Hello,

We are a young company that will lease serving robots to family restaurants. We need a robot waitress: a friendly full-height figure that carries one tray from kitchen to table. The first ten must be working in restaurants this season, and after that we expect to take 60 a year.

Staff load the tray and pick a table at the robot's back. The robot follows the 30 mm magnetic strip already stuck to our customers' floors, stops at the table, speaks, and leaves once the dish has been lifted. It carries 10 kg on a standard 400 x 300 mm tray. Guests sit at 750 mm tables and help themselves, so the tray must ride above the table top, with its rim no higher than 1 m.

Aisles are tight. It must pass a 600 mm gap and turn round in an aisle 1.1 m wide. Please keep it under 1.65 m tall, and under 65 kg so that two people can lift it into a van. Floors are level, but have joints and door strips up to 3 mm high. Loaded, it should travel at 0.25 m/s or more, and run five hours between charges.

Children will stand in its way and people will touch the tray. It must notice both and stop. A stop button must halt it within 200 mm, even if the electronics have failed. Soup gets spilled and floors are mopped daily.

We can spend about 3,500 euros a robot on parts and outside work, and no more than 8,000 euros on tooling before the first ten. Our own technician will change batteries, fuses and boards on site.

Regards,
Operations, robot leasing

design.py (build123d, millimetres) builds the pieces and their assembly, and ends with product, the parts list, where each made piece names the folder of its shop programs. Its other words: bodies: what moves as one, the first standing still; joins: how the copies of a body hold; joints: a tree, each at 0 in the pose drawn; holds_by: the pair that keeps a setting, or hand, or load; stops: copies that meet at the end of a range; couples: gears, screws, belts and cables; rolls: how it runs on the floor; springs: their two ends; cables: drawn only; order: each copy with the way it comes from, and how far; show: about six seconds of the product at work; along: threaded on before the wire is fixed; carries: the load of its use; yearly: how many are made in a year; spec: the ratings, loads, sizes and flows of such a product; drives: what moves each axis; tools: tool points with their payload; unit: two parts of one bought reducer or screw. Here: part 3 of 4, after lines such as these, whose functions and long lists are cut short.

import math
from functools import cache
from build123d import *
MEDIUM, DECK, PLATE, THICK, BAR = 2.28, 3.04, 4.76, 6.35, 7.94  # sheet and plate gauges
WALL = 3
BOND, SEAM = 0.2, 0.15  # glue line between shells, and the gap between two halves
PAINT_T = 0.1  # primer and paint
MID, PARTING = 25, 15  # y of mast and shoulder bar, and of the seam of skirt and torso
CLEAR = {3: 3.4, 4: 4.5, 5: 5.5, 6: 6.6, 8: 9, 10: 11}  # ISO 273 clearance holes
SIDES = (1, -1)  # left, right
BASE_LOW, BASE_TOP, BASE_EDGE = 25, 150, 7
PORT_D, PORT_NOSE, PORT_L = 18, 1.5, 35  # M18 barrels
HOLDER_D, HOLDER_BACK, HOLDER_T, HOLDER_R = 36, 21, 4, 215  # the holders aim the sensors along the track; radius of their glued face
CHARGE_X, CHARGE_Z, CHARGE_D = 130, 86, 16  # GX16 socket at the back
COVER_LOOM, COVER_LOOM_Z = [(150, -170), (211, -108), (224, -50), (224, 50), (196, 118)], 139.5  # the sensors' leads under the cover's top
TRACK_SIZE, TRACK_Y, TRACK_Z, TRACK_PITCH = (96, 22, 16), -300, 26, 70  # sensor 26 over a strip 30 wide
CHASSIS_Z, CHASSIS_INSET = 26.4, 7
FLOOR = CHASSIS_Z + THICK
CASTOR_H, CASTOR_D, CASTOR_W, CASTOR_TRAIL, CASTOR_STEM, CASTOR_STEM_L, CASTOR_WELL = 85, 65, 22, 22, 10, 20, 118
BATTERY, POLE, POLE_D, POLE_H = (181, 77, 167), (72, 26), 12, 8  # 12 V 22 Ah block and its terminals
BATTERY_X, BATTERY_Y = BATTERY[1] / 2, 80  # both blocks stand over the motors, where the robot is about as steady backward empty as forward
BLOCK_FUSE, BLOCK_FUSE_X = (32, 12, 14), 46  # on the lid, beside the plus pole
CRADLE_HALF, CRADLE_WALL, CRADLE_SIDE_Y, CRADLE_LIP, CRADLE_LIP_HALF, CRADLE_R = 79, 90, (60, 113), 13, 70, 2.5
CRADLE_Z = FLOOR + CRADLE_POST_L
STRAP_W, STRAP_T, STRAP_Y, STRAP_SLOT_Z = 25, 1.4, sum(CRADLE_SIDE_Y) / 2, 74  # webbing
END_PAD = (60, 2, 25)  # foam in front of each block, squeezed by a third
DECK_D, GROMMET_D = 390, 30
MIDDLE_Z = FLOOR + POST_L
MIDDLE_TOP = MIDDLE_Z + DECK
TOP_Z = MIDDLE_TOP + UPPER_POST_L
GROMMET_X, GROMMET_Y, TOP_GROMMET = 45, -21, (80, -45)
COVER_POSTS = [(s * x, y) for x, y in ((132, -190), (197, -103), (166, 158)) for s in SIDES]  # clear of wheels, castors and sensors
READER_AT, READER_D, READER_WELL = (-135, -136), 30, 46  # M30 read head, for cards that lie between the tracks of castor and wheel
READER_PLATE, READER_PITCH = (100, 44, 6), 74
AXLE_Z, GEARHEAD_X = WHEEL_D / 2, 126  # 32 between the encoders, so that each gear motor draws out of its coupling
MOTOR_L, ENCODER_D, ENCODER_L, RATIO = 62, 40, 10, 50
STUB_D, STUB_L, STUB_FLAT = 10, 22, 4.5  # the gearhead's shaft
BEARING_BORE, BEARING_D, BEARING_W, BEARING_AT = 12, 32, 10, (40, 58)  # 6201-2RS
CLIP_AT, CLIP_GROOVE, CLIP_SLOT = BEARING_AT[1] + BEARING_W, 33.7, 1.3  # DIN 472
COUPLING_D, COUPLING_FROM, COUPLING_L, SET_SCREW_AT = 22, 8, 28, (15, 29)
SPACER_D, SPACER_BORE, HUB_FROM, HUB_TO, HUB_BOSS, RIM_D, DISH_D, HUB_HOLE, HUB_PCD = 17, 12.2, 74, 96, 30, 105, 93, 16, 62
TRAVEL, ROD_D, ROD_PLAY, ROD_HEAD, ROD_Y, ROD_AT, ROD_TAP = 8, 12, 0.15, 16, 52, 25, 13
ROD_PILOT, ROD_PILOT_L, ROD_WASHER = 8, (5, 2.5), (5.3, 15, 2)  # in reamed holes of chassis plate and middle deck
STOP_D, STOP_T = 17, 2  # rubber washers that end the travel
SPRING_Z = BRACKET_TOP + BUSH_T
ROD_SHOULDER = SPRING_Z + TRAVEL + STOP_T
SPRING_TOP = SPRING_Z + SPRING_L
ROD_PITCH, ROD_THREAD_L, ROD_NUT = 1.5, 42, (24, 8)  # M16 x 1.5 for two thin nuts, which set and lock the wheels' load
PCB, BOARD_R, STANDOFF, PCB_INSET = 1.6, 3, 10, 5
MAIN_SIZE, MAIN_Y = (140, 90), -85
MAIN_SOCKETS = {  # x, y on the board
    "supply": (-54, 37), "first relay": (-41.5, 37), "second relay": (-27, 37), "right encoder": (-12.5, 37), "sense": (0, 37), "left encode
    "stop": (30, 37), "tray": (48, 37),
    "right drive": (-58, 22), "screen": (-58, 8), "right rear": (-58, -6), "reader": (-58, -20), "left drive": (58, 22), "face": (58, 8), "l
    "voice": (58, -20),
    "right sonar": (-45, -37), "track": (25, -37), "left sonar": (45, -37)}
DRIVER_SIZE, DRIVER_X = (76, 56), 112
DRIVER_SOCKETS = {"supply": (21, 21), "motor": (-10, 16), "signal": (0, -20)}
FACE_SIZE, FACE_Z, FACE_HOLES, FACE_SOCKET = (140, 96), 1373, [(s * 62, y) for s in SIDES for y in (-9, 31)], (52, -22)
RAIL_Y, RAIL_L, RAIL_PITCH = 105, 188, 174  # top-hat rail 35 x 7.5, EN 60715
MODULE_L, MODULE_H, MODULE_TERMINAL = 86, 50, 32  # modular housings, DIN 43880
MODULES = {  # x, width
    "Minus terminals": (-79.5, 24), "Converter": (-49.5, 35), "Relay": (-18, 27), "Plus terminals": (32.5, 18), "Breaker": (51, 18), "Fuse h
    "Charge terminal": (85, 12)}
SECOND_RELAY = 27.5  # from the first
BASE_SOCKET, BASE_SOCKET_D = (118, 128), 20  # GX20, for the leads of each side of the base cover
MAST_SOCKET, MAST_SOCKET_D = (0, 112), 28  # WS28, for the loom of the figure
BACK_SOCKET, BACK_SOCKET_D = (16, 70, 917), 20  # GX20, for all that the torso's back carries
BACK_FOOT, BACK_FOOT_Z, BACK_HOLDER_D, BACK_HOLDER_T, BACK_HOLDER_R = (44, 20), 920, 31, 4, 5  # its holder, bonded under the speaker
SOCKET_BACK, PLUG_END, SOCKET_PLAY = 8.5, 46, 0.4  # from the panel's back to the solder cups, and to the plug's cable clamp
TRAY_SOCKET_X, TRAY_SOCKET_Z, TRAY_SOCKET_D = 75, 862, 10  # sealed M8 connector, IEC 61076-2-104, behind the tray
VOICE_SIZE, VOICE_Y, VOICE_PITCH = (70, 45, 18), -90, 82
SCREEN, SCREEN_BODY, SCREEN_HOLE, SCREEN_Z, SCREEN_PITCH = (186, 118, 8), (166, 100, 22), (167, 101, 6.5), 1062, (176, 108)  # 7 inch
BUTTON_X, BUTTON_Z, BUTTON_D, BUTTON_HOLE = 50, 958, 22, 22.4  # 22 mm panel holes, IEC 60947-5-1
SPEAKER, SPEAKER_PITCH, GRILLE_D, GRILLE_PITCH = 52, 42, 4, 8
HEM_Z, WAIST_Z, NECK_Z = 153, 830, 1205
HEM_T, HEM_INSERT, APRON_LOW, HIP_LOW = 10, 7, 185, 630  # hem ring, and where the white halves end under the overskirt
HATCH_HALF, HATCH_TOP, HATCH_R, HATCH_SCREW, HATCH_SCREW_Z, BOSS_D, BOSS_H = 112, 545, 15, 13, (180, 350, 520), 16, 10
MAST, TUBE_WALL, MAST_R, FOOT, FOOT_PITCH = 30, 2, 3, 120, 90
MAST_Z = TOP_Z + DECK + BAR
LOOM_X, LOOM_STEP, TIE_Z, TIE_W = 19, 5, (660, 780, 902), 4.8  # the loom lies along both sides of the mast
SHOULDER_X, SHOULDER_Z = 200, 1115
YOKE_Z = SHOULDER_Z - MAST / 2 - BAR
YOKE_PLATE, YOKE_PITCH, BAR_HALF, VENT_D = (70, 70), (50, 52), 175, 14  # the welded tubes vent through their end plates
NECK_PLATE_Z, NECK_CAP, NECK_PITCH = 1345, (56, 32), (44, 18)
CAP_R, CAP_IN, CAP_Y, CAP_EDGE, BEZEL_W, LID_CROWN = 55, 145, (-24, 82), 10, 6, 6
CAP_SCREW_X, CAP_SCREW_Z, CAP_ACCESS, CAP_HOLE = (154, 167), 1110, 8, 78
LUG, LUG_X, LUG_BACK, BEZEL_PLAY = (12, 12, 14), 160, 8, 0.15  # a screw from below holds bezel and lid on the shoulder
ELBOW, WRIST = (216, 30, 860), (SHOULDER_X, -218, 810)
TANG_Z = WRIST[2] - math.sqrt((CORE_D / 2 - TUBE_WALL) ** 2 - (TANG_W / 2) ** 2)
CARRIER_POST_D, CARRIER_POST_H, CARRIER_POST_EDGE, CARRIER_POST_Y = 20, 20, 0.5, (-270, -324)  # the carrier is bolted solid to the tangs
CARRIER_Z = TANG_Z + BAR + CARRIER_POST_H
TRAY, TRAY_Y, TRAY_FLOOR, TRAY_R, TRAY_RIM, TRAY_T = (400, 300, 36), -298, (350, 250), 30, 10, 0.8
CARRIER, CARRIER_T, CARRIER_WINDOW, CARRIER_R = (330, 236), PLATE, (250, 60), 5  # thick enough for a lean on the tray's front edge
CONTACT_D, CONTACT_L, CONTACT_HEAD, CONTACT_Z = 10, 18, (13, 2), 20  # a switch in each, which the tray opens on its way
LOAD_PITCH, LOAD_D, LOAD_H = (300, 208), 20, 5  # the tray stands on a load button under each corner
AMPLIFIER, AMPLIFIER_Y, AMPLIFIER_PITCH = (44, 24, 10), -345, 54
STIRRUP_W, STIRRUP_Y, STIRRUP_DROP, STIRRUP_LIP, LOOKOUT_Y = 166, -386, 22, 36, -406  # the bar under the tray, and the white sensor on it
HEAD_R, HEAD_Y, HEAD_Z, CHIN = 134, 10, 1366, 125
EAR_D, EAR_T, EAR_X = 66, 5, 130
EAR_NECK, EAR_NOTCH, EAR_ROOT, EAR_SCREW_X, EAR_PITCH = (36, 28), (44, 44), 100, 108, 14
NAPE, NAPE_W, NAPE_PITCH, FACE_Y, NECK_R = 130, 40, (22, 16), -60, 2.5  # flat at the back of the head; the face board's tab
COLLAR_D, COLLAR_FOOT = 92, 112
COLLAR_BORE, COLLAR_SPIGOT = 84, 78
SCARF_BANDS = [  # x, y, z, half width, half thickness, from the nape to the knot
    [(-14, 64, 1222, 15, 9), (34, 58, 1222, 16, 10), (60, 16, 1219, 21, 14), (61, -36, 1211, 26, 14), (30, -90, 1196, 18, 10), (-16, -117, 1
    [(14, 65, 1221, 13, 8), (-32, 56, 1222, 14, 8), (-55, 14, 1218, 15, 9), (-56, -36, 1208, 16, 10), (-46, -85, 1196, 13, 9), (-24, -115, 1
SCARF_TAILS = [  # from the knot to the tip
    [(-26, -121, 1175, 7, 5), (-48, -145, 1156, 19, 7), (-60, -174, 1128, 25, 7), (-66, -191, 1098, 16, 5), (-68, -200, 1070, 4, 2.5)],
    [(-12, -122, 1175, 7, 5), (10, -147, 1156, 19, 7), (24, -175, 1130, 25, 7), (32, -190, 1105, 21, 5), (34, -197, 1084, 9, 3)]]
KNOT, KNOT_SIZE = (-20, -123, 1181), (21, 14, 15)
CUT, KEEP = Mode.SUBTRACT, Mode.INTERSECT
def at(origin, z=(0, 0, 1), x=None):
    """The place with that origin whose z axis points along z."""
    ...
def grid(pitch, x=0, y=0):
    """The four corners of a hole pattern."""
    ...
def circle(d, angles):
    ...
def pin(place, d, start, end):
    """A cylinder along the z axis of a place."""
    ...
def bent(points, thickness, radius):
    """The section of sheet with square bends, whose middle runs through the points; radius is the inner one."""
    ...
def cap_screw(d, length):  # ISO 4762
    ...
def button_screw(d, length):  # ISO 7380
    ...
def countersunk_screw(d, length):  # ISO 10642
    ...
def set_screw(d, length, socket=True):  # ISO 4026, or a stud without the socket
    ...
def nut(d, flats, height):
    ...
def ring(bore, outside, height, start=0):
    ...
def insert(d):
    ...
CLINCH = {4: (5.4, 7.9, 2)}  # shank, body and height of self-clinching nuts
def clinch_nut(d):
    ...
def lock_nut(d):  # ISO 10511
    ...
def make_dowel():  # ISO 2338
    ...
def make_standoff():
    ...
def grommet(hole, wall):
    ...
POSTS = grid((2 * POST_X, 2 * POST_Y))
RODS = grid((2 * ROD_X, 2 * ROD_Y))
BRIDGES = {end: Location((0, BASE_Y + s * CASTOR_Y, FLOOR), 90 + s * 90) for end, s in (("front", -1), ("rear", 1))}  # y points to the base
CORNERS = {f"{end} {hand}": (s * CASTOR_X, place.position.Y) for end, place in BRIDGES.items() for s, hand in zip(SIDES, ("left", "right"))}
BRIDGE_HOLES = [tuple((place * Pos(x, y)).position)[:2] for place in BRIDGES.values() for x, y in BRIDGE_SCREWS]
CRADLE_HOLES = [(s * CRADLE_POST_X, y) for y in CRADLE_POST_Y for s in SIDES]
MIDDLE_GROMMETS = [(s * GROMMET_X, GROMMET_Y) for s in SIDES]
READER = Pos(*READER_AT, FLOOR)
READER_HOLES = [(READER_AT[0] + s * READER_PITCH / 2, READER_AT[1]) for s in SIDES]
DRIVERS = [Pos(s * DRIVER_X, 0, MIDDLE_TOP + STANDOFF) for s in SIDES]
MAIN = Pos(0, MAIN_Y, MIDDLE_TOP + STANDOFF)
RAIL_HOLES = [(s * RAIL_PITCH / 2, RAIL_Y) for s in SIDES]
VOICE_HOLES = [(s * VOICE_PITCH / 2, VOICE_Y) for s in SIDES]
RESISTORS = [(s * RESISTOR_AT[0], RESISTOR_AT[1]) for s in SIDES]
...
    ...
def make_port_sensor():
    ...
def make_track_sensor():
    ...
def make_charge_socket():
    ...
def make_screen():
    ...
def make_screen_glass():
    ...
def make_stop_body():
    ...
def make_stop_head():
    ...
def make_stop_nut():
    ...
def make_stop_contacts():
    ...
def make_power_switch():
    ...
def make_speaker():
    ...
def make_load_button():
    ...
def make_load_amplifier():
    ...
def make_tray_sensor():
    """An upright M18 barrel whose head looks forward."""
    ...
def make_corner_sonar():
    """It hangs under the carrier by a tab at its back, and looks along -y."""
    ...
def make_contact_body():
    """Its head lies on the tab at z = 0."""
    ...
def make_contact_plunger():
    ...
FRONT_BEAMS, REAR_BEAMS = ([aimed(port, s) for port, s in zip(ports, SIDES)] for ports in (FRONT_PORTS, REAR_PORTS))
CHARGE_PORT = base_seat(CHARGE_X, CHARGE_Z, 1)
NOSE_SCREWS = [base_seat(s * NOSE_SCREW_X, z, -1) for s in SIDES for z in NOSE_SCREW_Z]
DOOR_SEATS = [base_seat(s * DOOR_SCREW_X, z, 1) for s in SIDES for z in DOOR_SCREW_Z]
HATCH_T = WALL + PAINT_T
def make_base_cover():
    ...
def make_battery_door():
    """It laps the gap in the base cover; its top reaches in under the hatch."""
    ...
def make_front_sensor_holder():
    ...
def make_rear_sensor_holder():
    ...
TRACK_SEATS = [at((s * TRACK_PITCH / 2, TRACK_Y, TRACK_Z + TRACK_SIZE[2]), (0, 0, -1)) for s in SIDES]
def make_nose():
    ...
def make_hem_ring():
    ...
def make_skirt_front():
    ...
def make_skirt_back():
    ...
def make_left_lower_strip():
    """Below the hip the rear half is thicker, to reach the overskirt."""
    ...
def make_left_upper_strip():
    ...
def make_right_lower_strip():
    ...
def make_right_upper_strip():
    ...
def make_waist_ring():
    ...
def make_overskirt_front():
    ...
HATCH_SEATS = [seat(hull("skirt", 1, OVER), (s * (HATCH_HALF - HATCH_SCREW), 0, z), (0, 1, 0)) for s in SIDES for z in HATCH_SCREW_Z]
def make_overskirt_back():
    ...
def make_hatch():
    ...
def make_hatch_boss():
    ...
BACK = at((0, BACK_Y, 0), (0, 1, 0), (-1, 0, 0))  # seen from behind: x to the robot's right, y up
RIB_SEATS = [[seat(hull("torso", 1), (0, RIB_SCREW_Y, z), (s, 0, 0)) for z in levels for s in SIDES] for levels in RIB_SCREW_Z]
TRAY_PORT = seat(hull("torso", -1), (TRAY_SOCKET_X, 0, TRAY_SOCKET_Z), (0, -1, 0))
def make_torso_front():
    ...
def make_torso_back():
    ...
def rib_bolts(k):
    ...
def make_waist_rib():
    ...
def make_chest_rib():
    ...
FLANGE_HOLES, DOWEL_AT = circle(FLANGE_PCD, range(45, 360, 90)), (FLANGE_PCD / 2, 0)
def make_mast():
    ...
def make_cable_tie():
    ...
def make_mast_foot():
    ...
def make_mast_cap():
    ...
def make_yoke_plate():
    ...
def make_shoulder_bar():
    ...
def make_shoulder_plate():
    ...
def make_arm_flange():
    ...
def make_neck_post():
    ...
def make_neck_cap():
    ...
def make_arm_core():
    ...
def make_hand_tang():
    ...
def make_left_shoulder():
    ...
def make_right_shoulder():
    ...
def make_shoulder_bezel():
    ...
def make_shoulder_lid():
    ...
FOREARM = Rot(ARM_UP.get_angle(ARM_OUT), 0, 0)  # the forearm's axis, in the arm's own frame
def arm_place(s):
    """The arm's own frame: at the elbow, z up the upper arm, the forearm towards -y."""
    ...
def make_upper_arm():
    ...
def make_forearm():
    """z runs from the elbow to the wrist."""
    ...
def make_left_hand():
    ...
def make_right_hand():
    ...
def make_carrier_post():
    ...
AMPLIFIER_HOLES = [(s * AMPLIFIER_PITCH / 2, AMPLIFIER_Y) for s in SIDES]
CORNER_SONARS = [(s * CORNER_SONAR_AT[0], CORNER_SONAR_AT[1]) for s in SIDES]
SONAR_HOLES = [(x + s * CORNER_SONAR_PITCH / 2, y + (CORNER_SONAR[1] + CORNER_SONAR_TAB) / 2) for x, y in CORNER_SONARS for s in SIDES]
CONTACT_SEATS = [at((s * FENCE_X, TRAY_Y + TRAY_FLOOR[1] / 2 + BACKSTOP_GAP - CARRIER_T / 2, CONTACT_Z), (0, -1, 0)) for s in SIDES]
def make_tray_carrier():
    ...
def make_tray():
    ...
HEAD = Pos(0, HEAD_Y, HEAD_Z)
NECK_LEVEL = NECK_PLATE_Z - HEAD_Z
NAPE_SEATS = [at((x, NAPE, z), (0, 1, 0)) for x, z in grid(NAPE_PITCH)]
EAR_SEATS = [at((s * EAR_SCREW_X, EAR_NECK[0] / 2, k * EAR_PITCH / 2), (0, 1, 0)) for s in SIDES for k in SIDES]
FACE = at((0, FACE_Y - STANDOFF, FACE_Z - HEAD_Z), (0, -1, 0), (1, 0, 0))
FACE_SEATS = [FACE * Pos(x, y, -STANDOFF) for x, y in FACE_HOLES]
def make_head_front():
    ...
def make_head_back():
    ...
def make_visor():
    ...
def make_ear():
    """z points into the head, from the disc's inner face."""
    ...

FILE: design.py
def make_neck_plate():
    level, ear, post = NECK_LEVEL + MEDIUM / 2, EAR_NECK[0] / 2 + MEDIUM / 2, MID - HEAD_Y
    face, nape, top = FACE_Y + MEDIUM / 2, NAPE - WALL - MEDIUM / 2, FACE_Z - HEAD_Z + FACE_HOLES[1][1] + 7
    with BuildPart() as plate:
        for wide, places, points in ((2 * FACE_HOLES[0][0] + 14, [0], [(0, level), (face, level), (face, top)]),
                                     (NAPE_W, [0], [(0, level), (nape, level), (nape, EAR_NECK[1] / 2 + 1)]),
                                     (20, [s * EAR_SCREW_X for s in SIDES], [(0, level), (ear, level), (ear, EAR_NECK[1] / 2)])):
            with BuildSketch(*[Plane.YZ.offset(x) for x in places]):
                add(bent(points, MEDIUM, NECK_R))
            extrude(amount=wide / 2, both=True)
        with BuildSketch(Plane.XY.offset(NECK_LEVEL)):
            Rectangle(2 * EAR_SCREW_X + 20, 24)
            with Locations((0, post)):
                RectangleRounded(NECK_CAP[0] + 6, NECK_CAP[1] + 6, 5)
        extrude(amount=MEDIUM)
        add([pin(Pos(x, y, NECK_LEVEL), CLEAR[4], -1, 3) for x, y in grid(NECK_PITCH, 0, post)], mode=CUT)
        add([pin(place, CLEAR[4], -1, 3) for place in EAR_SEATS] + [pin(place, CLINCH[4][0], -7, 0) for place in NAPE_SEATS], mode=CUT)
        add([pin(place, CLEAR[3], -3, 0) for place in FACE_SEATS], mode=CUT)
    return plate.part


def make_collar():
    top, flare = HEAD_Z - CHIN - NECK_Z, (COLLAR_FOOT - COLLAR_D) / 2
    with BuildPart() as collar:
        with BuildSketch(Plane.XZ):
            with BuildLine():
                foot = RadiusArc((COLLAR_FOOT / 2, 1), (COLLAR_D / 2, 1 + flare), flare)
                Polyline(foot @ 1, (COLLAR_D / 2, top), (COLLAR_SPIGOT / 2, top), (COLLAR_SPIGOT / 2, top + 3), (COLLAR_SPIGOT / 2 - 1, top + 4),
                         (COLLAR_SPIGOT / 2 - WALL, top + 4), (COLLAR_SPIGOT / 2 - WALL, top - 2),
                         (COLLAR_BORE / 2, top - 10), (COLLAR_BORE / 2, 0), (COLLAR_FOOT / 2, 0), foot @ 0)
            make_face()
        revolve(axis=Axis.Z)
    return collar.part


def ribbon(rows, outward):
    """Folded cloth through oval sections that lie flat on the body."""
    centres = [Vector(row[:3]) for row in rows]
    with BuildPart() as cloth:
        for k, (centre, row) in enumerate(zip(centres, rows)):
            along = (centres[min(k + 1, len(rows) - 1)] - centres[max(k - 1, 0)]).normalized()
            with BuildSketch(Plane(centre, along.cross(centre - Vector(outward)), along)):
                Ellipse(*row[3:])
        loft()
    return cloth.part


def make_scarf():
    with BuildPart() as scarf:
        add(scale(Sphere(1, mode=Mode.PRIVATE), KNOT_SIZE, mode=Mode.PRIVATE).moved(Location(KNOT)))
        for rows in SCARF_BANDS:
            add(ribbon(rows, (0, HEAD_Y, NECK_Z - 25)))
        for rows in SCARF_TAILS:
            add(ribbon(rows, (0, -60, 1060)))
    return scarf.part


# ================================================================ places
FLIP = Rot(180, 0, 0)
DRIVES = [at((s * GEARHEAD_X, 0, AXLE_Z), (s, 0, 0), (0, s, 0)) for s in SIDES]
CASTORS = [Pos(x, y, CASTOR_H) * Rot(0, 0, 90) for x, y in CORNERS.values()]

BATTERIES = [Pos(s * BATTERY_X, BATTERY_Y, CRADLE_Z + MEDIUM) * Rot(0, 0, 90) for s in SIDES]
LIDS = [place * Pos(0, 0, BATTERY[2]) for place in BATTERIES]
SET_SCREWS = [drive * at((0, -STUB_FLAT - 6, z), (0, -1, 0)) for drive in DRIVES for z in SET_SCREW_AT]
BEAMS = FRONT_BEAMS + REAR_BEAMS
BOSS_SEATS = HATCH_SEATS + DOOR_SEATS
LOOM_RUNS = [(Vector(s * a[0], a[1], COVER_LOOM_Z), Vector(s * b[0], b[1], COVER_LOOM_Z)) for s in SIDES for a, b in zip(COVER_LOOM, COVER_LOOM[1:])]
CLIPS = [at((a + b) / 2, x=b - a) for k, (a, b) in enumerate(LOOM_RUNS) if k % 4 != 1]
BASE_PLUGS = [Pos(x, y, MIDDLE_TOP) * FLIP for x, y in BASE_SOCKETS]
MAST_PLUG = Pos(*MAST_SOCKET, TOP_Z)
BACK_PLUG = at(BACK_SOCKET, (-1, 0, 0), (0, 0, 1))
TRAY_SOCKET = TRAY_PORT * Pos(0, 0, -WALL - 0.4)
TRAY_WAY = TRAY_PORT.z_axis.direction
TRAY_PLUG = at((TRAY_SOCKET * Pos(0, 0, 1.5)).position, TRAY_WAY, TRAY_WAY.cross(TRAY_WAY.cross(Vector(0, 0, 1))))  # its lead hangs down
RAIL = Pos(0, RAIL_Y, MIDDLE_TOP)
DECK_TOP = TOP_Z + DECK
SHOULDERS = [Pos(s * SHOULDER_X, MID, SHOULDER_Z) for s in SIDES]
FLANGES = [Pos(s * SHOULDER_X, MID, YOKE_Z) * Rot(0, 0, 90 - s * 90) for s in SIDES]
BEZELS = [at((s * SHOULDER_X, CAP_Y[0], SHOULDER_Z), (0, -1, 0), (s, 0, 0)) for s in SIDES]
BEZEL_SCREWS = [at((s * LUG_X, CAP_Y[0] + LUG_BACK, SHOULDER_Z - CAP_R), (0, 0, -1)) for s in SIDES]
CAP_PLACES = [at((s * x, MID + MAST / 2, CAP_SCREW_Z), (0, -1, 0)) for s in SIDES for x in CAP_SCREW_X]
CARRIER_POSTS = [(s * SHOULDER_X, y) for s in SIDES for y in CARRIER_POST_Y]
TRAY_Z = CARRIER_Z + CARRIER_T + LOAD_H
LOAD_BUTTONS = grid(LOAD_PITCH, 0, TRAY_Y)
CONTACTS = [Pos(0, 0, CARRIER_Z) * place for place in CONTACT_SEATS]
LOOKOUT = Pos(0, LOOKOUT_Y, CARRIER_Z + CARRIER_T - STIRRUP_DROP)
STOP, SWITCH = (BACK * Pos(s * BUTTON_X, BUTTON_Z) for s in SIDES)


def inside(place):
    """The place on the inner face of a shell's wall, with z pointing inward."""
    return place * Pos(0, 0, -WALL) * FLIP


if __name__ == "__main__":
    post, rod, spring, washer, bush, standoff = make_deck_post(), make_guide_rod(), make_suspension_spring(), make_stop_washer(), make_bush(), make_standoff()
    bridge, castor_plate, castor_fork, castor_wheel = make_castor_bridge(), make_castor_plate(), make_castor_fork(), make_castor_wheel()
    battery, boot, fuse, driver, boss, sensor = make_battery(), make_pole_boot(), make_block_fuse(), make_driver_board(), make_hatch_boss(), make_port_sensor()
    cover_post, front_holder, rear_holder, clip, button = make_cover_post(), make_front_sensor_holder(), make_rear_sensor_holder(), make_loom_clip(), make_load_button()
    bracket, block, shaft, coupling = make_motor_bracket(), make_bearing_block(), make_wheel_shaft(), make_coupling()
    spacer, hub, tyre = make_hub_spacer(), make_wheel_hub(), make_tyre()
    gearhead, stub, motor, rotor, encoder, circlip, key = make_gearhead(), make_gearhead_shaft(), make_motor(), make_motor_rotor(), make_encoder(), make_circlip(), make_key()
    shoulder_plate, flange, core, tang, carrier_post = make_shoulder_plate(), make_arm_flange(), make_arm_core(), make_hand_tang(), make_carrier_post()
    bezel, lid, upper_arm, forearm, ear = make_shoulder_bezel(), make_shoulder_lid(), make_upper_arm(), make_forearm(), make_ear()
    upper_post, cradle_post, relay = make_upper_post(), make_cradle_post(), rail_module("Relay")
    sonar, contact, plunger = make_corner_sonar(), make_contact_body(), make_contact_plunger()
    assembly = Compound(children=[
        Pos(0, 0, CHASSIS_Z) * make_chassis_plate(),  # Chassis plate-1
        *[place * bridge for place in BRIDGES.values()],  # Castor bridge
        *[Pos(x, y, FLOOR + THICK) * cap_screw(6, 12) for x, y in BRIDGE_HOLES],  # Bridge screw
        *[place * castor_plate for place in CASTORS],  # Castor plate
        *[place * castor_fork for place in CASTORS],  # Castor fork
        *[place * castor_wheel for place in CASTORS],  # Castor wheel
        *[place * Pos(0, 0, THICK) * nut(CASTOR_STEM, 16, 8.4) for place in CASTORS],  # Castor nut
        *[Pos(x, y, FLOOR) * cradle_post for x, y in CRADLE_HOLES],  # Cradle post
        *[Pos(x, y, CHASSIS_Z) * FLIP * button_screw(6, 16) for x, y in CRADLE_HOLES],  # Cradle foot screw
        Pos(0, 0, CRADLE_Z) * make_battery_cradle(),  # Battery cradle-1
        *[Pos(x, y, CRADLE_Z + MEDIUM) * cap_screw(6, 12) for x, y in CRADLE_HOLES],  # Cradle screw
        *[Pos(s * BATTERY_X, CRADLE_FRONT + END_PAD[1] / 2, CRADLE_Z + CRADLE_WALL - END_PAD[2] - 5) * make_pad(END_PAD) for s in SIDES],  # End pad
        *[place * battery for place in BATTERIES],  # Battery
        *[place * Pos(s * POLE[0], POLE[1]) * Rot(0, 0, 90 - s * 90) * boot for place in LIDS for s in SIDES],  # Pole boot
        *[place * Pos(BLOCK_FUSE_X, 0) * fuse for place in LIDS],  # Block fuse
        Pos(0, STRAP_Y, CRADLE_Z) * make_battery_strap(),  # Battery strap-1
        READER * make_reader_bracket(),  # Reader bracket-1
        READER * make_card_reader(),  # Card reader-1
        READER * Pos(0, 0, READER_PLATE[2]) * nut(READER_D, 36, 5),  # Reader nut-1
        *[Pos(x, y, FLOOR + READER_PLATE[2]) * cap_screw(5, 12) for x, y in READER_HOLES],  # Reader screw
        *[drive * bracket for drive in DRIVES],  # Motor bracket
        Pos() * make_axle_beam(),  # Axle beam-1
        *[place * Pos(0, 0, PLATE) * cap_screw(6, 10) for place in BEAM_SEATS],  # Beam screw
        *[drive * place * bush for drive in DRIVES for place in BUSHES],  # Guide bush
        *[drive * block for drive in DRIVES],  # Bearing block
        *[drive * Pos(x, y) * FLIP * countersunk_screw(4, 12) for drive in DRIVES for x, y in BLOCK_HOLES],  # Block screw
        *[drive * Pos(0, 0, z) * ring(19, BEARING_D, BEARING_W) for drive in DRIVES for z in BEARING_AT],  # Bearing outer ring
        *[drive * Pos(0, 0, z) * ring(BEARING_BORE, 18.4, BEARING_W) for drive in DRIVES for z in BEARING_AT],  # Bearing inner ring
        *[drive * Pos(0, 0, CLIP_AT + 0.05) * circlip for drive in DRIVES],  # Circlip
        *[drive * shaft for drive in DRIVES],  # Wheel shaft
        *[drive * coupling for drive in DRIVES],  # Coupling
        *[place * set_screw(5, 6) for place in SET_SCREWS],  # Set screw
        *[drive * gearhead for drive in DRIVES],  # Gearhead
        *[drive * stub for drive in DRIVES],  # Gearhead shaft
        *[drive * MOTOR_AXIS * motor for drive in DRIVES],  # Motor
        *[drive * MOTOR_AXIS * rotor for drive in DRIVES],  # Motor rotor
        *[drive * MOTOR_AXIS * encoder for drive in DRIVES],  # Encoder
        *[drive * Pos(x, y, PLATE) * cap_screw(5, 12) for drive in DRIVES for x, y in GEARHEAD_HOLES],  # Gearhead screw
        *[drive * spacer for drive in DRIVES],  # Hub spacer
        *[drive * KEY_PLACE * key for drive in DRIVES],  # Key
        *[drive * Rot(0, 0, 90) * hub for drive in DRIVES],  # Wheel hub
        *[drive * tyre for drive in DRIVES],  # Tyre
        *[drive * Pos(0, 0, HUB_TO) * ring(5.3, 20, 1.2) for drive in DRIVES],  # Hub washer
        *[drive * Pos(0, 0, HUB_TO + 1.2) * button_screw(5, 12) for drive in DRIVES],  # Hub screw
        *[Pos(x, y, FLOOR) * rod for x, y in RODS],  # Guide rod
        *[Pos(x, y, z) * washer for z in (FLOOR, ROD_SHOULDER - STOP_T) for x, y in RODS],  # Stop washer
        *[Pos(x, y, SPRING_Z) * spring for x, y in RODS],  # Suspension spring
        *[Pos(x, y, SPRING_TOP + k * ROD_NUT[1]) * nut(ROD_HEAD, *ROD_NUT) for k in (0, 1) for x, y in RODS],  # Spring nut
        *[Pos(x, y, z) * ring(*ROD_WASHER) for z in (CHASSIS_Z - ROD_WASHER[2], MIDDLE_TOP) for x, y in RODS],  # Rod washer
        *[Pos(x, y, CHASSIS_Z - ROD_WASHER[2]) * FLIP * button_screw(5, 12) for x, y in RODS],  # Rod foot screw
        *[Pos(x, y, MIDDLE_TOP + ROD_WASHER[2]) * cap_screw(5, 12) for x, y in RODS],  # Rod head screw
        *[Pos(x, y, FLOOR) * post for x, y in POSTS],  # Deck post
        *[Pos(x, y, MIDDLE_TOP) * upper_post for x, y in POSTS],  # Upper post
        *[Pos(x, y, CHASSIS_Z) * FLIP * button_screw(8, 20) for x, y in POSTS],  # Post foot screw
        *[Pos(x, y, MIDDLE_Z + DECK / 2 + 15) * set_screw(8, 30, False) for x, y in POSTS],  # Post stud
        *[Pos(x, y, DECK_TOP) * cap_screw(8, 16) for x, y in POSTS],  # Post head screw
        Pos(0, 0, MIDDLE_Z) * make_middle_deck(),  # Middle deck-1
        Pos(0, 0, TOP_Z) * make_top_deck(),  # Top deck-1
        *[Pos(x, y, z) * grommet(GROMMET_D, DECK) for places, z in ((MIDDLE_GROMMETS, MIDDLE_TOP), ([TOP_GROMMET], DECK_TOP)) for x, y in places],  # Grommet
        *[Pos(x, y, MIDDLE_TOP) * make_brake_resistor() for x, y in RESISTORS],  # Brake resistor
        *[Pos(x, y, MIDDLE_TOP + 2) * cap_screw(3, 6) for x, y in RESISTOR_HOLES],  # Resistor screw
        *[Pos(x, y, MIDDLE_TOP) * make_battery_socket() for x, y in BATTERY_SOCKETS],  # Battery socket
        *[Pos(x, y, MIDDLE_TOP + 3) * button_screw(3, 8) for x, y in XT_HOLES],  # Socket screw
        *[Pos(x, y, MIDDLE_TOP) * make_battery_plug() for x, y in BATTERY_SOCKETS],  # Battery plug
        *[place * loom_socket(BASE_SOCKET_D) for place in BASE_PLUGS],  # Base socket
        *[place * Pos(0, 0, DECK) * nut(BASE_SOCKET_D, 23, 2) for place in BASE_PLUGS],  # Base socket nut
        *[place * loom_plug(BASE_SOCKET_D) for place in BASE_PLUGS],  # Base plug
        MAST_PLUG * loom_socket(MAST_SOCKET_D),  # Mast socket-1
        MAST_PLUG * Pos(0, 0, DECK) * nut(MAST_SOCKET_D, 32, 2.5),  # Mast socket nut-1
        MAST_PLUG * loom_plug(MAST_SOCKET_D),  # Mast plug-1
        *[Pos(x, y, MIDDLE_TOP) * standoff for x, y in BOARD_HOLES],  # Standoff
        MAIN * make_main_board(),  # Main board-1
        *[place * driver for place in DRIVERS],  # Driver board
        *[Pos(x, y, MIDDLE_TOP + STANDOFF + PCB) * button_screw(3, 6) for x, y in BOARD_HOLES],  # Board screw
        RAIL * make_rail(),  # Rail-1
        *[Pos(x, y, MIDDLE_TOP + 1) * button_screw(4, 10) for x, y in RAIL_HOLES],  # Rail screw
        *[Pos(x, y, MIDDLE_Z) * FLIP * lock_nut(4) for x, y in RAIL_HOLES],  # Rail nut
        RAIL * Pos(MODULES["Minus terminals"][0], 0) * rail_module("Minus terminals"),  # Minus terminals-1
        RAIL * Pos(MODULES["Converter"][0], 0) * rail_module("Converter"),  # Converter-1
        *[RAIL * Pos(MODULES["Relay"][0] + x, 0) * relay for x in (0, SECOND_RELAY)],  # Relay
        RAIL * Pos(MODULES["Plus terminals"][0], 0) * rail_module("Plus terminals"),  # Plus terminals-1
        RAIL * Pos(MODULES["Breaker"][0], 0) * rail_module("Breaker"),  # Breaker-1
        RAIL * Pos(MODULES["Fuse holder"][0], 0) * rail_module("Fuse holder"),  # Fuse holder-1
        RAIL * Pos(MODULES["Charge terminal"][0], 0) * rail_module("Charge terminal"),  # Charge terminal-1
        Pos(0, VOICE_Y, DECK_TOP) * make_voice_module(),  # Voice module-1
        *[Pos(x, y, DECK_TOP + 2) * button_screw(3, 6) for x, y in VOICE_HOLES],  # Voice screw
        Pos(0, MID, DECK_TOP) * make_mast_foot(),  # Mast foot-1
        Pos(0, MID, MAST_Z) * make_mast(),  # Mast-1
        Pos(0, MID, YOKE_Z - BAR) * make_mast_cap(),  # Mast cap-1
        *[Pos(x, y, TOP_Z) * FLIP * cap_screw(8, 12) for x, y in grid(FOOT_PITCH, 0, MID)],  # Mast screw
        *[Pos(0, MID, z) * make_cable_tie() for z in TIE_Z],  # Cable tie
        Pos() * make_base_cover(),  # Base cover-1
        *[Pos(x, y, FLOOR) * cover_post for x, y in COVER_POSTS],  # Cover post
        *[Pos(x, y, CHASSIS_Z) * FLIP * button_screw(6, 16) for x, y in COVER_POSTS],  # Cover screw
        Pos() * make_hem_ring(),  # Hem ring-1
        *[Pos(x, y, BASE_TOP + HEM_T) * insert(6) for x, y in COVER_POSTS],  # Hem insert
        *[Pos(x, y, BASE_TOP + HEM_T) * set_screw(6, 25, False) for x, y in COVER_POSTS],  # Hem stud
        *[place * front_holder for place in FRONT_BEAMS],  # Front sensor holder
        *[place * rear_holder for place in REAR_BEAMS],  # Rear sensor holder
        *[place * sensor for place in FRONT_BEAMS],  # Ultrasonic sensor
        *[place * sensor for place in REAR_BEAMS],  # Infrared sensor
        *[place * Pos(0, 0, z - HOLDER_BACK) * nut(PORT_D, 24, 4) for place in BEAMS for z in (HOLDER_T, -4)],  # Sensor nut
        *[place * clip for place in CLIPS],  # Loom clip
        Pos() * make_battery_door(),  # Battery door-1
        CHARGE_PORT * Pos(0, 0, -WALL - 0.2) * make_charge_socket(),  # Charge socket-1
        CHARGE_PORT * nut(CHARGE_D, 18, 2),  # Socket nut-1
        Pos() * make_nose(),  # Nose-1
        *[place * FLIP * Pos(0, 0, -0.2) * insert(4) for place in NOSE_SCREWS],  # Nose insert
        *[inside(place) * button_screw(4, 10) for place in NOSE_SCREWS],  # Nose screw
        Pos(0, TRACK_Y, TRACK_Z) * make_track_sensor(),  # Track sensor-1
        *[place * insert(4) for place in TRACK_SEATS],  # Track insert
        *[place * Pos(0, 0, TRACK_SIZE[2]) * button_screw(4, 25) for place in TRACK_SEATS],  # Track screw
        Pos() * make_overskirt_front(),  # Overskirt front-1
        Pos() * make_overskirt_back(),  # Overskirt back-1
        Pos() * make_skirt_front(),  # Skirt front-1
        Pos() * make_skirt_back(),  # Skirt back-1
        Pos() * make_left_lower_strip(),  # Left lower strip-1
        Pos() * make_left_upper_strip(),  # Left upper strip-1
        Pos() * make_right_lower_strip(),  # Right lower strip-1
        Pos() * make_right_upper_strip(),  # Right upper strip-1
        Pos() * make_waist_ring(),  # Waist ring-1
        Pos() * make_hatch(),  # Hatch-1
        *[place * Pos(0, 0, -WALL - BOND) * boss for place in BOSS_SEATS],  # Hatch boss
        *[place * Pos(0, 0, -WALL - BOND - BOSS_H) * FLIP * insert(4) for place in BOSS_SEATS],  # Hatch insert
        *[place * Pos(0, 0, HATCH_T + PAINT_T) * button_screw(4, 16) for place in BOSS_SEATS],  # Hatch screw
        Pos(0, MID, YOKE_Z) * make_yoke_plate(),  # Yoke plate-1
        Pos(0, MID, SHOULDER_Z) * make_shoulder_bar(),  # Shoulder bar-1
        *[place * shoulder_plate for place in FLANGES],  # Shoulder plate
        Pos(0, MID, SHOULDER_Z + MAST / 2) * make_neck_post(),  # Neck post-1
        Pos(0, MID, NECK_PLATE_Z - PLATE) * make_neck_cap(),  # Neck cap-1
        *[Pos(x, y, YOKE_Z + BAR) * cap_screw(6, 16) for x, y in grid(YOKE_PITCH, 0, MID)],  # Yoke screw
        Pos() * make_torso_front(),  # Torso front-1
        Pos() * make_torso_back(),  # Torso back-1
        Pos() * make_waist_rib(),  # Waist rib-1
        Pos() * make_chest_rib(),  # Chest rib-1
        *[place * insert(6) for k in (0, 1) for place in rib_bolts(k)],  # Rib insert
        *[place * Pos(0, 0, TUBE_WALL) * cap_screw(6, 12) for k in (0, 1) for place in rib_bolts(k)],  # Rib screw
        *[place * Pos(0, 0, -WALL - 0.3) * insert(4) for pair in RIB_SEATS for place in pair],  # Torso insert
        *[place * Pos(0, 0, PAINT_T) * button_screw(4, 10) for pair in RIB_SEATS for place in pair],  # Torso screw
        TRAY_SOCKET * make_tray_socket(),  # Tray socket-1
        TRAY_PORT * nut(TRAY_SOCKET_D, 12, 2.5),  # Tray socket nut-1
        TRAY_PLUG * make_tray_plug(),  # Tray plug-1
        BACK * Pos(0, SCREEN_Z) * make_screen(),  # Touch screen-1
        BACK * Pos(0, SCREEN_Z, SCREEN[2] - 2) * make_screen_glass(),  # Screen glass-1
        *[inside(BACK * Pos(x, y)) * button_screw(3, 8) for x, y in grid(SCREEN_PITCH, 0, SCREEN_Z)],  # Screen screw
        STOP * make_stop_body(),  # Stop button body-1
        STOP * make_stop_head(),  # Stop button head-1
        STOP * Pos(0, 0, 2 - WALL) * make_stop_nut(),  # Stop button nut-1
        STOP * make_stop_contacts(),  # Stop button contacts-1
        SWITCH * make_power_switch(),  # Main switch-1
        inside(SWITCH) * nut(BUTTON_D, 25, 3),  # Switch nut-1
        BACK * Pos(0, BUTTON_Z, -WALL) * make_speaker(),  # Speaker-1
        *[BACK * Pos(x, y) * button_screw(3, 10) for x, y in grid(SPEAKER_PITCH, 0, BUTTON_Z)],  # Speaker screw
        *[inside(BACK * Pos(x, y, -2)) * lock_nut(3) for x, y in grid(SPEAKER_PITCH, 0, BUTTON_Z)],  # Speaker nut
        BACK_PLUG * make_back_holder(),  # Back holder-1
        BACK_PLUG * loom_socket(BACK_SOCKET_D),  # Back socket-1
        BACK_PLUG * Pos(0, 0, BACK_HOLDER_T) * nut(BACK_SOCKET_D, 23, 2),  # Back socket nut-1
        BACK_PLUG * loom_plug(BACK_SOCKET_D),  # Back plug-1
        *[place * Pos(0, 0, -BAR) * flange for place in FLANGES],  # Arm flange
        *[Pos(s * SHOULDER_X, 0) * core for s in SIDES],  # Arm core
        *[place * Pos(*DOWEL_AT, -6) * make_dowel() for place in FLANGES],  # Dowel
        *[place * Pos(x, y, BAR) * cap_screw(6, 16) for place in FLANGES for x, y in FLANGE_HOLES],  # Arm screw
        *[Pos(s * SHOULDER_X, 0, TANG_Z) * tang for s in SIDES],  # Hand tang
        *[arm_place(s) * upper_arm for s in SIDES],  # Upper arm
        *[arm_place(s) * FOREARM * forearm for s in SIDES],  # Forearm
        Pos(*WRIST) * make_left_hand(),  # Left hand-1
        Pos(-WRIST[0], *WRIST[1:]) * make_right_hand(),  # Right hand-1
        SHOULDERS[0] * make_left_shoulder(),  # Left shoulder-1
        SHOULDERS[1] * make_right_shoulder(),  # Right shoulder-1
        *[place * insert(4) for place in CAP_PLACES],  # Shoulder insert
        *[place * Pos(0, 0, TUBE_WALL) * cap_screw(4, 10) for place in CAP_PLACES],  # Shoulder screw
        *[place * bezel for place in BEZELS],  # Shoulder bezel
        *[place * Pos(0, 0, WALL) * lid for place in BEZELS],  # Shoulder lid
        *[place * Pos(0, 0, -WALL - BEZEL_PLAY) * insert(4) for place in BEZEL_SCREWS],  # Bezel insert
        *[place * countersunk_screw(4, 12) for place in BEZEL_SCREWS],  # Bezel screw
        *[Pos(x, y, TANG_Z + BAR) * carrier_post for x, y in CARRIER_POSTS],  # Carrier post
        Pos(0, 0, CARRIER_Z) * make_tray_carrier(),  # Tray carrier-1
        *[Pos(x, y, CARRIER_Z + CARRIER_T) * button_screw(6, 30) for x, y in CARRIER_POSTS],  # Carrier screw
        *[Pos(x, y, CARRIER_Z + CARRIER_T) * button for x, y in LOAD_BUTTONS],  # Load button
        Pos(0, AMPLIFIER_Y, CARRIER_Z) * make_load_amplifier(),  # Load amplifier-1
        *[Pos(x, y, CARRIER_Z - 2) * FLIP * button_screw(3, 6) for x, y in AMPLIFIER_HOLES],  # Amplifier screw
        LOOKOUT * make_tray_sensor(),  # Tray sensor-1
        LOOKOUT * Pos(0, 0, -CARRIER_T) * FLIP * nut(PORT_D, 24, 4),  # Tray sensor nut-1
        *[Pos(x, y, CARRIER_Z) * sonar for x, y in CORNER_SONARS],  # Corner sonar
        *[Pos(x, y, CARRIER_Z - 2) * FLIP * button_screw(3, 6) for x, y in SONAR_HOLES],  # Sonar screw
        *[place * contact for place in CONTACTS],  # Contact body
        *[place * plunger for place in CONTACTS],  # Contact plunger
        *[place * Pos(0, 0, -CARRIER_T) * FLIP * nut(CONTACT_D, 12, 2.5) for place in CONTACTS],  # Contact nut
        Pos(0, TRAY_Y, TRAY_Z) * make_tray(),  # Tray-1
        Pos(0, HEAD_Y, NECK_Z) * make_collar(),  # Collar-1
        HEAD * make_neck_plate(),  # Neck plate-1
        *[Pos(x, y, NECK_PLATE_Z + MEDIUM) * cap_screw(4, 8) for x, y in grid(NECK_PITCH, 0, MID)],  # Neck screw
        *[HEAD * inside(place * Pos(0, 0, -MEDIUM)) * clinch_nut(4) for place in NAPE_SEATS],  # Nape nut
        *[HEAD * place * standoff for place in FACE_SEATS],  # Face standoff
        *[HEAD * place * Pos(0, 0, -MEDIUM) * FLIP * nut(3, 5.5, 2.4) for place in FACE_SEATS],  # Face nut
        HEAD * FACE * make_face_board(),  # Face board-1
        *[HEAD * FACE * Pos(x, y, PCB) * button_screw(3, 6) for x, y in FACE_HOLES],  # Face screw
        HEAD * make_head_front(),  # Head front-1
        HEAD * make_head_back(),  # Head back-1
        HEAD * make_visor(),  # Visor-1
        *[HEAD * at((s * EAR_X, 0, 0), (-s, 0, 0), (0, 0, s)) * ear for s in SIDES],  # Ear
        *[HEAD * place * insert(4) for place in EAR_SEATS],  # Ear insert
        *[HEAD * place * Pos(0, 0, MEDIUM) * cap_screw(4, 10) for place in EAR_SEATS],  # Ear screw

        *[HEAD * place * button_screw(4, 8) for place in NAPE_SEATS],  # Nape screw
        Pos() * make_scarf(),  # Scarf-1
    ])


# ================================================================ product
WHITE, BLUE, GREY, ZINC, RAW = "white paint", "#1560d8 paint", "dark grey paint", "zinc steel", "aluminium"
STEEL, SHAFTING, ALU, ALU_SHEET, STAINLESS = "mild steel S235", "steel C45", "aluminium 6061-T6", "aluminium 5052-H32", "stainless steel 304"
GEARMOTOR = f"DC gear motor 24 V 25 W, 3000 rpm, with 60 mm spur gearbox {RATIO}:1 and two-channel Hall encoder"
CASTOR = "swivel stem castor 65 x 22, hard rubber tread, M10 x 20, 50 kg"
CONTACT = "sealed plunger switch M10, 1 NC, 30 V 2 A, opens after 1 mm at 3 N"
STOP_BUTTON = "emergency stop button 22 mm, 40 mm head, twist release, 2 NC"
CHARGE_SOCKET = "GX aviation connector, 16 mm panel socket, 3 pins, 125 V, 7 A"
TOUCH_SCREEN = "7 inch serial touch screen 12 V 4 W, panel mount"
PITCH = {3: 0.5, 4: 0.7, 5: 0.8, 6: 1, 8: 1.25, 10: 1.5}
HANDS = ("left", "right")
STRIPS = [f"{hand.title()} {level} strip" for hand in HANDS for level in ("lower", "upper")]
X, Y, Z = Vector(1, 0, 0), Vector(0, 1, 0), Vector(0, 0, 1)


def xyz(v):
    return [round(c, 3) for c in v]


def thread(d, start, end, male=False, pitch=None, places=((0, 0),)):
    return [{"male": male, "d": d, "pitch": pitch or PITCH[d], "from": [x, y, start], "to": [x, y, end]} for x, y in places]


def made(material, finish, **more):
    return {"material": material, "finish": finish, **more}


def bought(name, material, finish, grams, **more):
    return {"bought": name, "material": material, "finish": finish, "grams": grams, **more}


def panel_nut(d, pitch, height, grams):
    return bought(f"panel nut M{d} x {pitch}", "brass", "nickel", grams, threads=thread(d, 0, height, pitch=pitch))


MADE = {
    "Chassis plate": made(STEEL, GREY), "Castor bridge": made(STEEL, ZINC), "Battery cradle": made(STEEL, ZINC),
    "Deck post": made(STEEL, ZINC), "Middle deck": made(ALU_SHEET, RAW), "Top deck": made(STEEL, GREY), "Reader bracket": made("ABS", "black plastic"),
    "Motor bracket": made(STEEL, ZINC), "Guide rod": made(SHAFTING, "blackened steel"), "Stop washer": made("rubber", "black"),
    "Suspension spring": made("spring steel", ZINC),
    "Bearing block": made(ALU, RAW), "Wheel shaft": made(SHAFTING, "blackened steel"), "Coupling": made(SHAFTING, "blackened steel"),
    "Hub spacer": made(SHAFTING, "blackened steel"), "Wheel hub": made(ALU, RAW),
    "Main board": made("FR4", "green"), "Driver board": made("FR4", "green"), "Face board": made("FR4", "black"),
    "Base cover": made("ABS", BLUE), "Cover post": made(STEEL, ZINC), "Nose": made("ABS", BLUE), "Hem ring": made("ABS", "black plastic"),
    "Skirt front": made("ABS", WHITE), "Skirt back": made("ABS", WHITE), "Overskirt front": made("ABS", BLUE), "Overskirt back": made("ABS", BLUE),
    "Hatch": made("ABS", BLUE), "Hatch boss": made("ABS", "black plastic"),
    "Torso front": made("ABS", WHITE), "Torso back": made("ABS", WHITE), "Waist rib": made("PETG", "white plastic"), "Chest rib": made("PETG", "white plastic"),
    "Mast": made(STEEL, GREY), "Mast foot": made(STEEL, GREY), "Mast cap": made(STEEL, GREY), "Yoke plate": made(STEEL, GREY), "Shoulder bar": made(STEEL, GREY),
    "Shoulder plate": made(STEEL, GREY),
    "Neck post": made(STEEL, GREY), "Neck cap": made(STEEL, GREY), "Arm flange": made(STEEL, GREY), "Arm core": made(STEEL, GREY), "Hand tang": made("steel S500MC", GREY),
    "Left shoulder": made("ABS", BLUE), "Right shoulder": made("ABS", BLUE), "Shoulder bezel": made("ABS", WHITE), "Shoulder lid": made("ABS", BLUE),
    "Upper arm": made("ABS", WHITE), "Forearm": made("ABS", BLUE), "Left hand": made("ABS", WHITE), "Right hand": made("ABS", WHITE),
    "Tray carrier": made(ALU_SHEET, RAW),
    "Collar": made("ABS", WHITE), "Neck plate": made(ALU_SHEET, RAW), "Head front": made("ABS", WHITE, inside="black paint"),
    "Head back": made("ABS", WHITE, inside="black paint"),
    "Visor": made("acrylic", "#1a0c10 plastic"),  # smoked, so that the face's LEDs shine through
    "Ear": made("ABS", BLUE), "Battery door": made("ABS", BLUE),
    "Front sensor holder": made("ABS", "black plastic"), "Rear sensor holder": made("ABS", "black plastic"), "Waist ring": made("ABS", "white plastic"),
    **{name: made("ABS", "white plastic") for name in STRIPS},
    "Axle beam": made(STEEL, ZINC), "Cradle post": made(STEEL, ZINC), "Upper post": made(STEEL, ZINC), "Back holder": made("ABS", "black plastic"),
    "Carrier post": made(ALU, "black anodised aluminium")}
STANDARD = {
    "ISO4762 M3x6": ["Resistor screw"], "ISO4762 M4x8": ["Neck screw"], "ISO4762 M4x10": ["Ear screw", "Shoulder screw"], "ISO4762 M6x10": ["Beam screw"],
    "ISO4762 M5x12": ["Reader screw", "Gearhead screw", "Rod head screw"], "ISO4762 M6x12": ["Rib screw", "Bridge screw", "Cradle screw"],
    "ISO4762 M6x16": ["Yoke screw", "Arm screw"], "ISO4762 M8x12": ["Mast screw"], "ISO4762 M8x16": ["Post head screw"],
    "ISO7380 M3x6": ["Board screw", "Voice screw", "Face screw", "Amplifier screw", "Sonar screw"],
    "ISO7380 M3x8": ["Screen screw", "Socket screw"], "ISO7380 M3x10": ["Speaker screw"],
    "ISO7380 M4x8": ["Nape screw"], "ISO7380 M4x10": ["Rail screw", "Nose screw", "Torso screw"], "ISO7380 M4x16": ["Hatch screw"], "ISO7380 M4x25": ["Track screw"],
    "ISO7380 M5x12": ["Hub screw", "Rod foot screw"], "ISO7380 M6x30": ["Carrier screw"],
    "ISO7380 M6x16": ["Cover screw", "Cradle foot screw"], "ISO7380 M8x20": ["Post foot screw"], "ISO4035 M16x1.5": ["Spring nut"],
    "ISO10642 M4x12": ["Block screw", "Bezel screw"], "ISO4026 M5x6": ["Set screw"], "ROD M6x25": ["Hem stud"], "ROD M8x30": ["Post stud"], "ISO2338 4x12": ["Dowel"],
    "ISO4032 M3": ["Face nut"], "ISO4032 M10": ["Castor nut"], "ISO10511 M3": ["Speaker nut"], "ISO10511 M4": ["Rail nut"], "CLINCH M4": ["Nape nut"],
    "INSERT M4x8": ["Nose insert", "Track insert", "Hatch insert", "Torso insert", "Shoulder insert", "Bezel insert", "Ear insert"],
    "INSERT M6x10": ["Hem insert", "Rib insert"], "BEARING 6201": ["Bearing outer ring", "Bearing inner ring"]}
BARREL = thread(PORT_D, PORT_NOSE, PORT_NOSE - PORT_L, True, 1)
HEXAGON_STANDOFF = bought("brass board spacer M3 x 10, with a 6 mm stud", "brass", "brass", 2.2, threads=thread(3, 0, -6, True) + thread(3, STANDOFF, STANDOFF - 6))
UNITS = {
    "Castor plate": bought(CASTOR, ZINC, ZINC, 60, threads=thread(CASTOR_STEM, 0, CASTOR_STEM_L, True)), "Castor fork": bought(CASTOR, ZINC, ZINC, 95),
    "Castor wheel": bought(CASTOR, "rubber", "grey", 68),
    "Battery": bought("sealed lead-acid battery 12 V 22 Ah, 181 x 77 x 167", "ABS", "black plastic", 6300),
    "Pole boot": bought("insulating boot for a battery terminal M5", "rubber", "black", 2.4),
    "Block fuse": bought("inline blade fuse holder with fuse 20 A, 32 V", "PA6", "black plastic", 8),
    "Battery strap": bought("hook-and-loop webbing strap 25 x 500, with a plastic buckle", "polyester fabric", "black", 18),
    "Battery socket": bought("XT60 panel socket, keyed, 2 pins, 30 A", "PA6", "yellow plastic", 5),
    "Battery plug": bought("XT60 cable plug, keyed, 2 contacts, 30 A", "PA6", "yellow plastic", 3.5),
    "Base socket": bought("GX20 panel socket, keyed, 12 pins, 5 A", "zinc", "nickel", 19, threads=thread(BASE_SOCKET_D, 0, 13, True, 1)),
    "Base plug": bought("GX20 cable plug, keyed, 12 contacts, 5 A", "zinc", "nickel", 40, threads=thread(BASE_SOCKET_D, 6, 13, pitch=1)),
    "Mast socket": bought("WS28 panel socket, keyed, 24 pins, 10 A", "zinc", "nickel", 42, threads=thread(MAST_SOCKET_D, 0, 13, True, 1)),
    "Mast plug": bought("WS28 cable plug, keyed, 24 contacts, 10 A", "zinc", "nickel", 80, threads=thread(MAST_SOCKET_D, 6, 13, pitch=1)),
    "Back socket": bought("GX20 panel socket, keyed, 14 pins, 5 A", "zinc", "nickel", 19, threads=thread(BACK_SOCKET_D, 0, 13, True, 1)),
    "Back plug": bought("GX20 cable plug, keyed, 14 contacts, 5 A", "zinc", "nickel", 40, threads=thread(BACK_SOCKET_D, 6, 13, pitch=1)),
    "Back socket nut": panel_nut(BACK_SOCKET_D, 1, 2, 2.4),
    "Base socket nut": panel_nut(BASE_SOCKET_D, 1, 2, 2.4), "Mast socket nut": panel_nut(MAST_SOCKET_D, 1, 2.5, 5.7),
    "Tray socket": bought("circular connector M8 A, 6 pins, panel, rear mount, 30 V, 1.5 A", "brass", "nickel", 5.8,
                          threads=thread(TRAY_SOCKET_D, 0, 8, True, 0.75) + thread(8, 1, 8, pitch=1)),
    "Tray socket nut": panel_nut(TRAY_SOCKET_D, 0.75, 2.5, 1),
    "Tray plug": bought("circular cable plug M8 A, 6 pins, angled, 30 V, 1.5 A", "PA6", "black plastic", 6, threads=thread(8, 0, 6.5, True, 1)),
    "Loom clip": bought("self-adhesive cable clip, 10 mm", "PA6", "black plastic", 1),
    "Brake resistor": bought("wirewound resistor 33 ohm 25 W, aluminium housed", "aluminium", "gold", 14),
    "End pad": bought("self-adhesive foam strip 25 x 3, 60 long", "foam", "black", 0.7),
    "Cable tie": bought("cable tie 4.8 x 200, nylon, 220 N", "PA6", "black plastic", 1.2, flexible=True),
    "Card reader": bought("RFID floor card reader M30, 12 V 1 W", "PBT-GF30", "blue plastic", 90, threads=thread(READER_D, 0, 44, True, 1.5)),
    "Reader nut": panel_nut(READER_D, 1.5, 5, 18),
    "Guide bush": bought("flanged sintered bush 12 x 18 x 8, flange 24 x 3", "sintered bronze", "bronze", 11.4),
    "Circlip": bought("bore circlip DIN 472 32 x 1.2, groove 33.7 x 1.3", "spring steel", "blackened steel", 2.3, flexible=True),
    "Key": bought("parallel key DIN6885 A 4 x 4 x 16, steel C45", SHAFTING, "steel", 1.9),
    "Hub washer": bought("large or penny washer M5, 20 x 1.2, zinc steel", ZINC, ZINC, 2.8),
    "Rod washer": bought("heavy washer DIN 7349 M5, 15 x 2, zinc steel", ZINC, ZINC, 2.4),
    "Gearhead": bought(GEARMOTOR, "aluminium A380", "aluminium", 330, threads=thread(5, 0, -10, places=GEARHEAD_HOLES)),
    "Gearhead shaft": bought(GEARMOTOR, "steel", "steel", 85),
    "Motor": bought(GEARMOTOR, "steel", "black paint", 560), "Motor rotor": bought(GEARMOTOR, "steel", "copper", 270),
    "Encoder": bought(GEARMOTOR, "PA6", "black plastic", 15),
    "Tyre": bought("polyurethane tyre 125 x 32, bore 105, 92 Shore A", "polyurethane", "#b8481c plastic", 135),
    "Grommet": bought("rubber grommet for a 30 mm hole in 3 mm sheet, bore 24", "rubber", "black", 3.4),
    "Standoff": HEXAGON_STANDOFF, "Face standoff": HEXAGON_STANDOFF,
    "Rail": bought(f"top-hat rail 35 x 7.5, EN 60715, {RAIL_L} long", ZINC, ZINC, 58),
    "Minus terminals": bought("four bridged rail terminals 4 mm2, 32 A", "PA6", "blue plastic", 45),
    "Plus terminals": bought("two bridged rail terminals 4 mm2, 32 A, and a fuse terminal 0.5 A", "PA6", "red plastic", 38),
    "Charge terminal": bought("rail fuse terminal 5 A and diode terminal 60 V 5 A", "PA6", "grey plastic", 28),
    "Converter": bought("rail DC-DC converter 24 V to 12 V 30 W", "PC", "dark grey plastic", 120),
    "Relay": bought("force-guided relay EN 61810-3 on a rail socket, 3 NO and 3 NC, 30 V 6 A, coil 12 V 0.5 W", "PA6", "grey plastic", 85),
    "Breaker": bought("DC circuit breaker 1 pole, 60 V 10 A", "PA6", "white plastic", 110),
    "Fuse holder": bought("rail fuse holder 10 x 38 with fuse 15 A", "PA6", "white plastic", 60),
    "Voice module": bought("MP3 voice module with amplifier, 12 V 5 W", "ABS", "black plastic", 55),
    "Ultrasonic sensor": bought("ultrasonic range sensor M18, 40 kHz, 60 degree beam, 12 V 0.3 W", "PBT-GF30", "black plastic", 25, threads=BARREL),
    "Infrared sensor": bought("infrared proximity sensor M18, 12 V 0.3 W", "PBT-GF30", "black plastic", 25, threads=BARREL),
    "Sensor nut": panel_nut(PORT_D, 1, 4, 7),
    "Charge socket": bought(CHARGE_SOCKET, "zinc", "nickel", 12, threads=thread(CHARGE_D, 0, 11.5, True, 1)), "Socket nut": panel_nut(CHARGE_D, 1, 2, 1.4),
    "Track sensor": bought("magnetic track sensor, 8 Hall elements, 12 V 0.6 W", "ABS", "black plastic", 70),
    "Touch screen": bought(TOUCH_SCREEN, "ABS", "black plastic", 380, threads=thread(3, 0, 6, places=grid(SCREEN_PITCH))),
    "Screen glass": bought(TOUCH_SCREEN, "glass", "#16324f plastic", 70),
    "Stop button body": bought(STOP_BUTTON, "PA6", "yellow plastic", 14, threads=thread(BUTTON_D, -13, -0.5, True, 1.5)),
    "Stop button head": bought(STOP_BUTTON, "PA6", "red plastic", 14),
    "Stop button nut": bought(STOP_BUTTON, "PA6", "grey plastic", 4, threads=thread(BUTTON_D, -8, -2, pitch=1.5)),
    "Stop button contacts": bought(STOP_BUTTON, "PA6", "grey plastic", 28),
    "Main switch": bought("latching push switch 22 mm, lit, 24 V 20 A", STAINLESS, "stainless steel", 40, threads=thread(BUTTON_D, 0, -20, True, 1)),
    "Switch nut": panel_nut(BUTTON_D, 1, 3, 4),
    "Speaker": bought("loudspeaker 8 ohm 5 W with a 52 mm square frame", "steel", "black paint", 106),
    "Load button": bought("button load cell 10 kg, 20 x 5, 5 V", STAINLESS, "stainless steel", 9),
    "Load amplifier": bought("potted summing amplifier for four load cells, with junction for the tray's leads, 12 V 0.3 W", "ABS", "black plastic", 18),
    "Tray sensor": bought("ultrasonic proximity sensor M18 with a side-looking head, 60 degree beam, 30 to 1000 mm, 12 V 0.3 W", "PBT-GF30", "white plastic", 18,
                          threads=thread(PORT_D, 0, -11, True, 1)),
    "Corner sonar": bought("sealed ultrasonic proximity sensor, 60 degree beam, 30 to 1000 mm, 12 V 0.3 W", "ABS", "black plastic", 12),
    "Contact body": bought(CONTACT, "PA6", "black plastic", 4, threads=thread(CONTACT_D, 0, -10, True, 0.75)),
    "Contact plunger": bought(CONTACT, STAINLESS, "stainless steel", 1.3), "Contact nut": panel_nut(CONTACT_D, 0.75, 2.5, 1),
    "Tray sensor nut": panel_nut(PORT_D, 1, 4, 7),
    "Tray": bought("stainless steel tray 400 x 300 x 36", STAINLESS, "chrome", 960),
    "Scarf": bought("neck scarf, folded to a band", "polyester cloth", "#8a2a78", 25)}


def copies(name, count, first=1):
    return [f"{name}-{k}" for k in range(first, first + count)]


def share(k, **counts):
    """The k-th drive's or castor's copies of these pieces."""
    return [copy for name, n in counts.items() for copy in copies(name.replace("_", " "), n, k * n + 1)]


def joined(how, a, b):
    """Each of the copies a with its share of the copies b."""
    return [[copy, b[k * len(b) // len(a)], how] for k, copy in enumerate(a)]


# ---------------------------------------------------------------- cables
def lead(d, colour, *points, end="frame"):
    """A cable through corners (x, y, z), each rounded to 3.5 diameters or to a fourth number; its last corner and its end may lie on a moving body."""
    corners = [Vector(*tuple(p)[:3]) for p in points]
    ways = [(b - a).normalized() for a, b in zip(corners, corners[1:])]
    through = [["frame", corners[0], ways[0]]]
    for point, corner, before, after in zip(points[1:], corners[1:], ways, ways[1:]):
        cut = (tuple(point)[3] if len(tuple(point)) > 3 else 3.5 * d) * math.tan(math.radians(before.get_angle(after)) / 2)
        body = end if point is points[-2] else "frame"
        through += [[body, corner - before * cut, before], [body, corner + after * cut, after]]
    through.append([end, corners[-1], ways[-1]])
    through = [stop for stop, after in zip(through, through[1:]) if (after[1] - stop[1]).dot(stop[2]) > 0.5] + through[-1:]
    return {"d": d, "finish": f"{colour} plastic", "through": [[body, xyz(point), xyz(way)] for body, point, way in through]}


PLUG_Z, TERMINAL_Z = MIDDLE_TOP + STANDOFF + PCB + 6, MIDDLE_TOP + MODULE_TERMINAL


def over(x, y, up):
    """A point above the middle deck."""
    return (x, y, MIDDLE_TOP + up)


def plug(name, up, s=0):
    """Out of a socket of the main board, or of the left (s = 1) or right (-1) driver, and up to that height over the deck."""
    x, y = (DRIVER_SOCKETS[name][0] + s * DRIVER_X, DRIVER_SOCKETS[name][1]) if s else (MAIN_SOCKETS[name][0], MAIN_SOCKETS[name][1] + MAIN_Y)
    return [(x, y, PLUG_Z), over(x, y, up)]


def terminal(name, s, dx=0, out=14, dz=0):
    """Out of a rail module's front (s = -1) or rear (1) terminal."""
    return [(MODULES[name][0] + dx, RAIL_Y + s * (MODULE_L / 2 + k), TERMINAL_Z + dz) for k in (0, out)]


def raised(points, up):
    return [*points, over(*points[-1][:2], up)]


def back(points):
    return points[::-1]


def behind(place, near, far):
    """Straight into the back of a part that sits in a wall."""
    return [(place * Pos(0, 0, -depth)).position for depth in (far, near)]


def mast_pin(s, k):
    """Where the k-th lead of the left (s = 1) or right side lies in the mast's connector."""
    x, y = circle(14, [36 * k - 72])[0]
    return MAST_SOCKET[0] + s * x, MAST_SOCKET[1] + y


def to_mast(s, k):
    """Up into the mast's socket."""
    return [over(*mast_pin(s, k), 120 + 7 * k), (*mast_pin(s, k), TOP_Z - SOCKET_BACK)]


def riser(k, top):
    """From the mast's plug, with slack to pull it, and up along the mast's left side."""
    x, y = LOOM_X + LOOM_STEP * (k // 3), MID - 6 + 6 * (k % 3)
    return [(*mast_pin(1, k), TOP_Z + PLUG_END), (*mast_pin(1, k), DECK_TOP + 100), (x, MID + MAST, DECK_TOP + 115), (x, y, DECK_TOP + 135), (x, y, top)]


def base_pin(s, k):
    """Where the k-th lead lies in the left or right connector of the base cover."""
    x, y = circle(6, [120 * k])[0]
    return s * (BASE_SOCKET[0] + x), BASE_SOCKET[1] + y


def to_base(s, k, up):
    """Down into that socket."""
    return [over(*base_pin(s, k), up), over(*base_pin(s, k), SOCKET_BACK)]


def from_base(s, k, low):
    """Down from its plug."""
    return [over(*base_pin(s, k), -PLUG_END), (*base_pin(s, k), low)]


def round_cover(s, dz):
    """From the back to the front through the clips under the base cover's top."""
    return [(s * x, y, COVER_LOOM_Z + dz) for x, y in COVER_LOOM[::-1]]
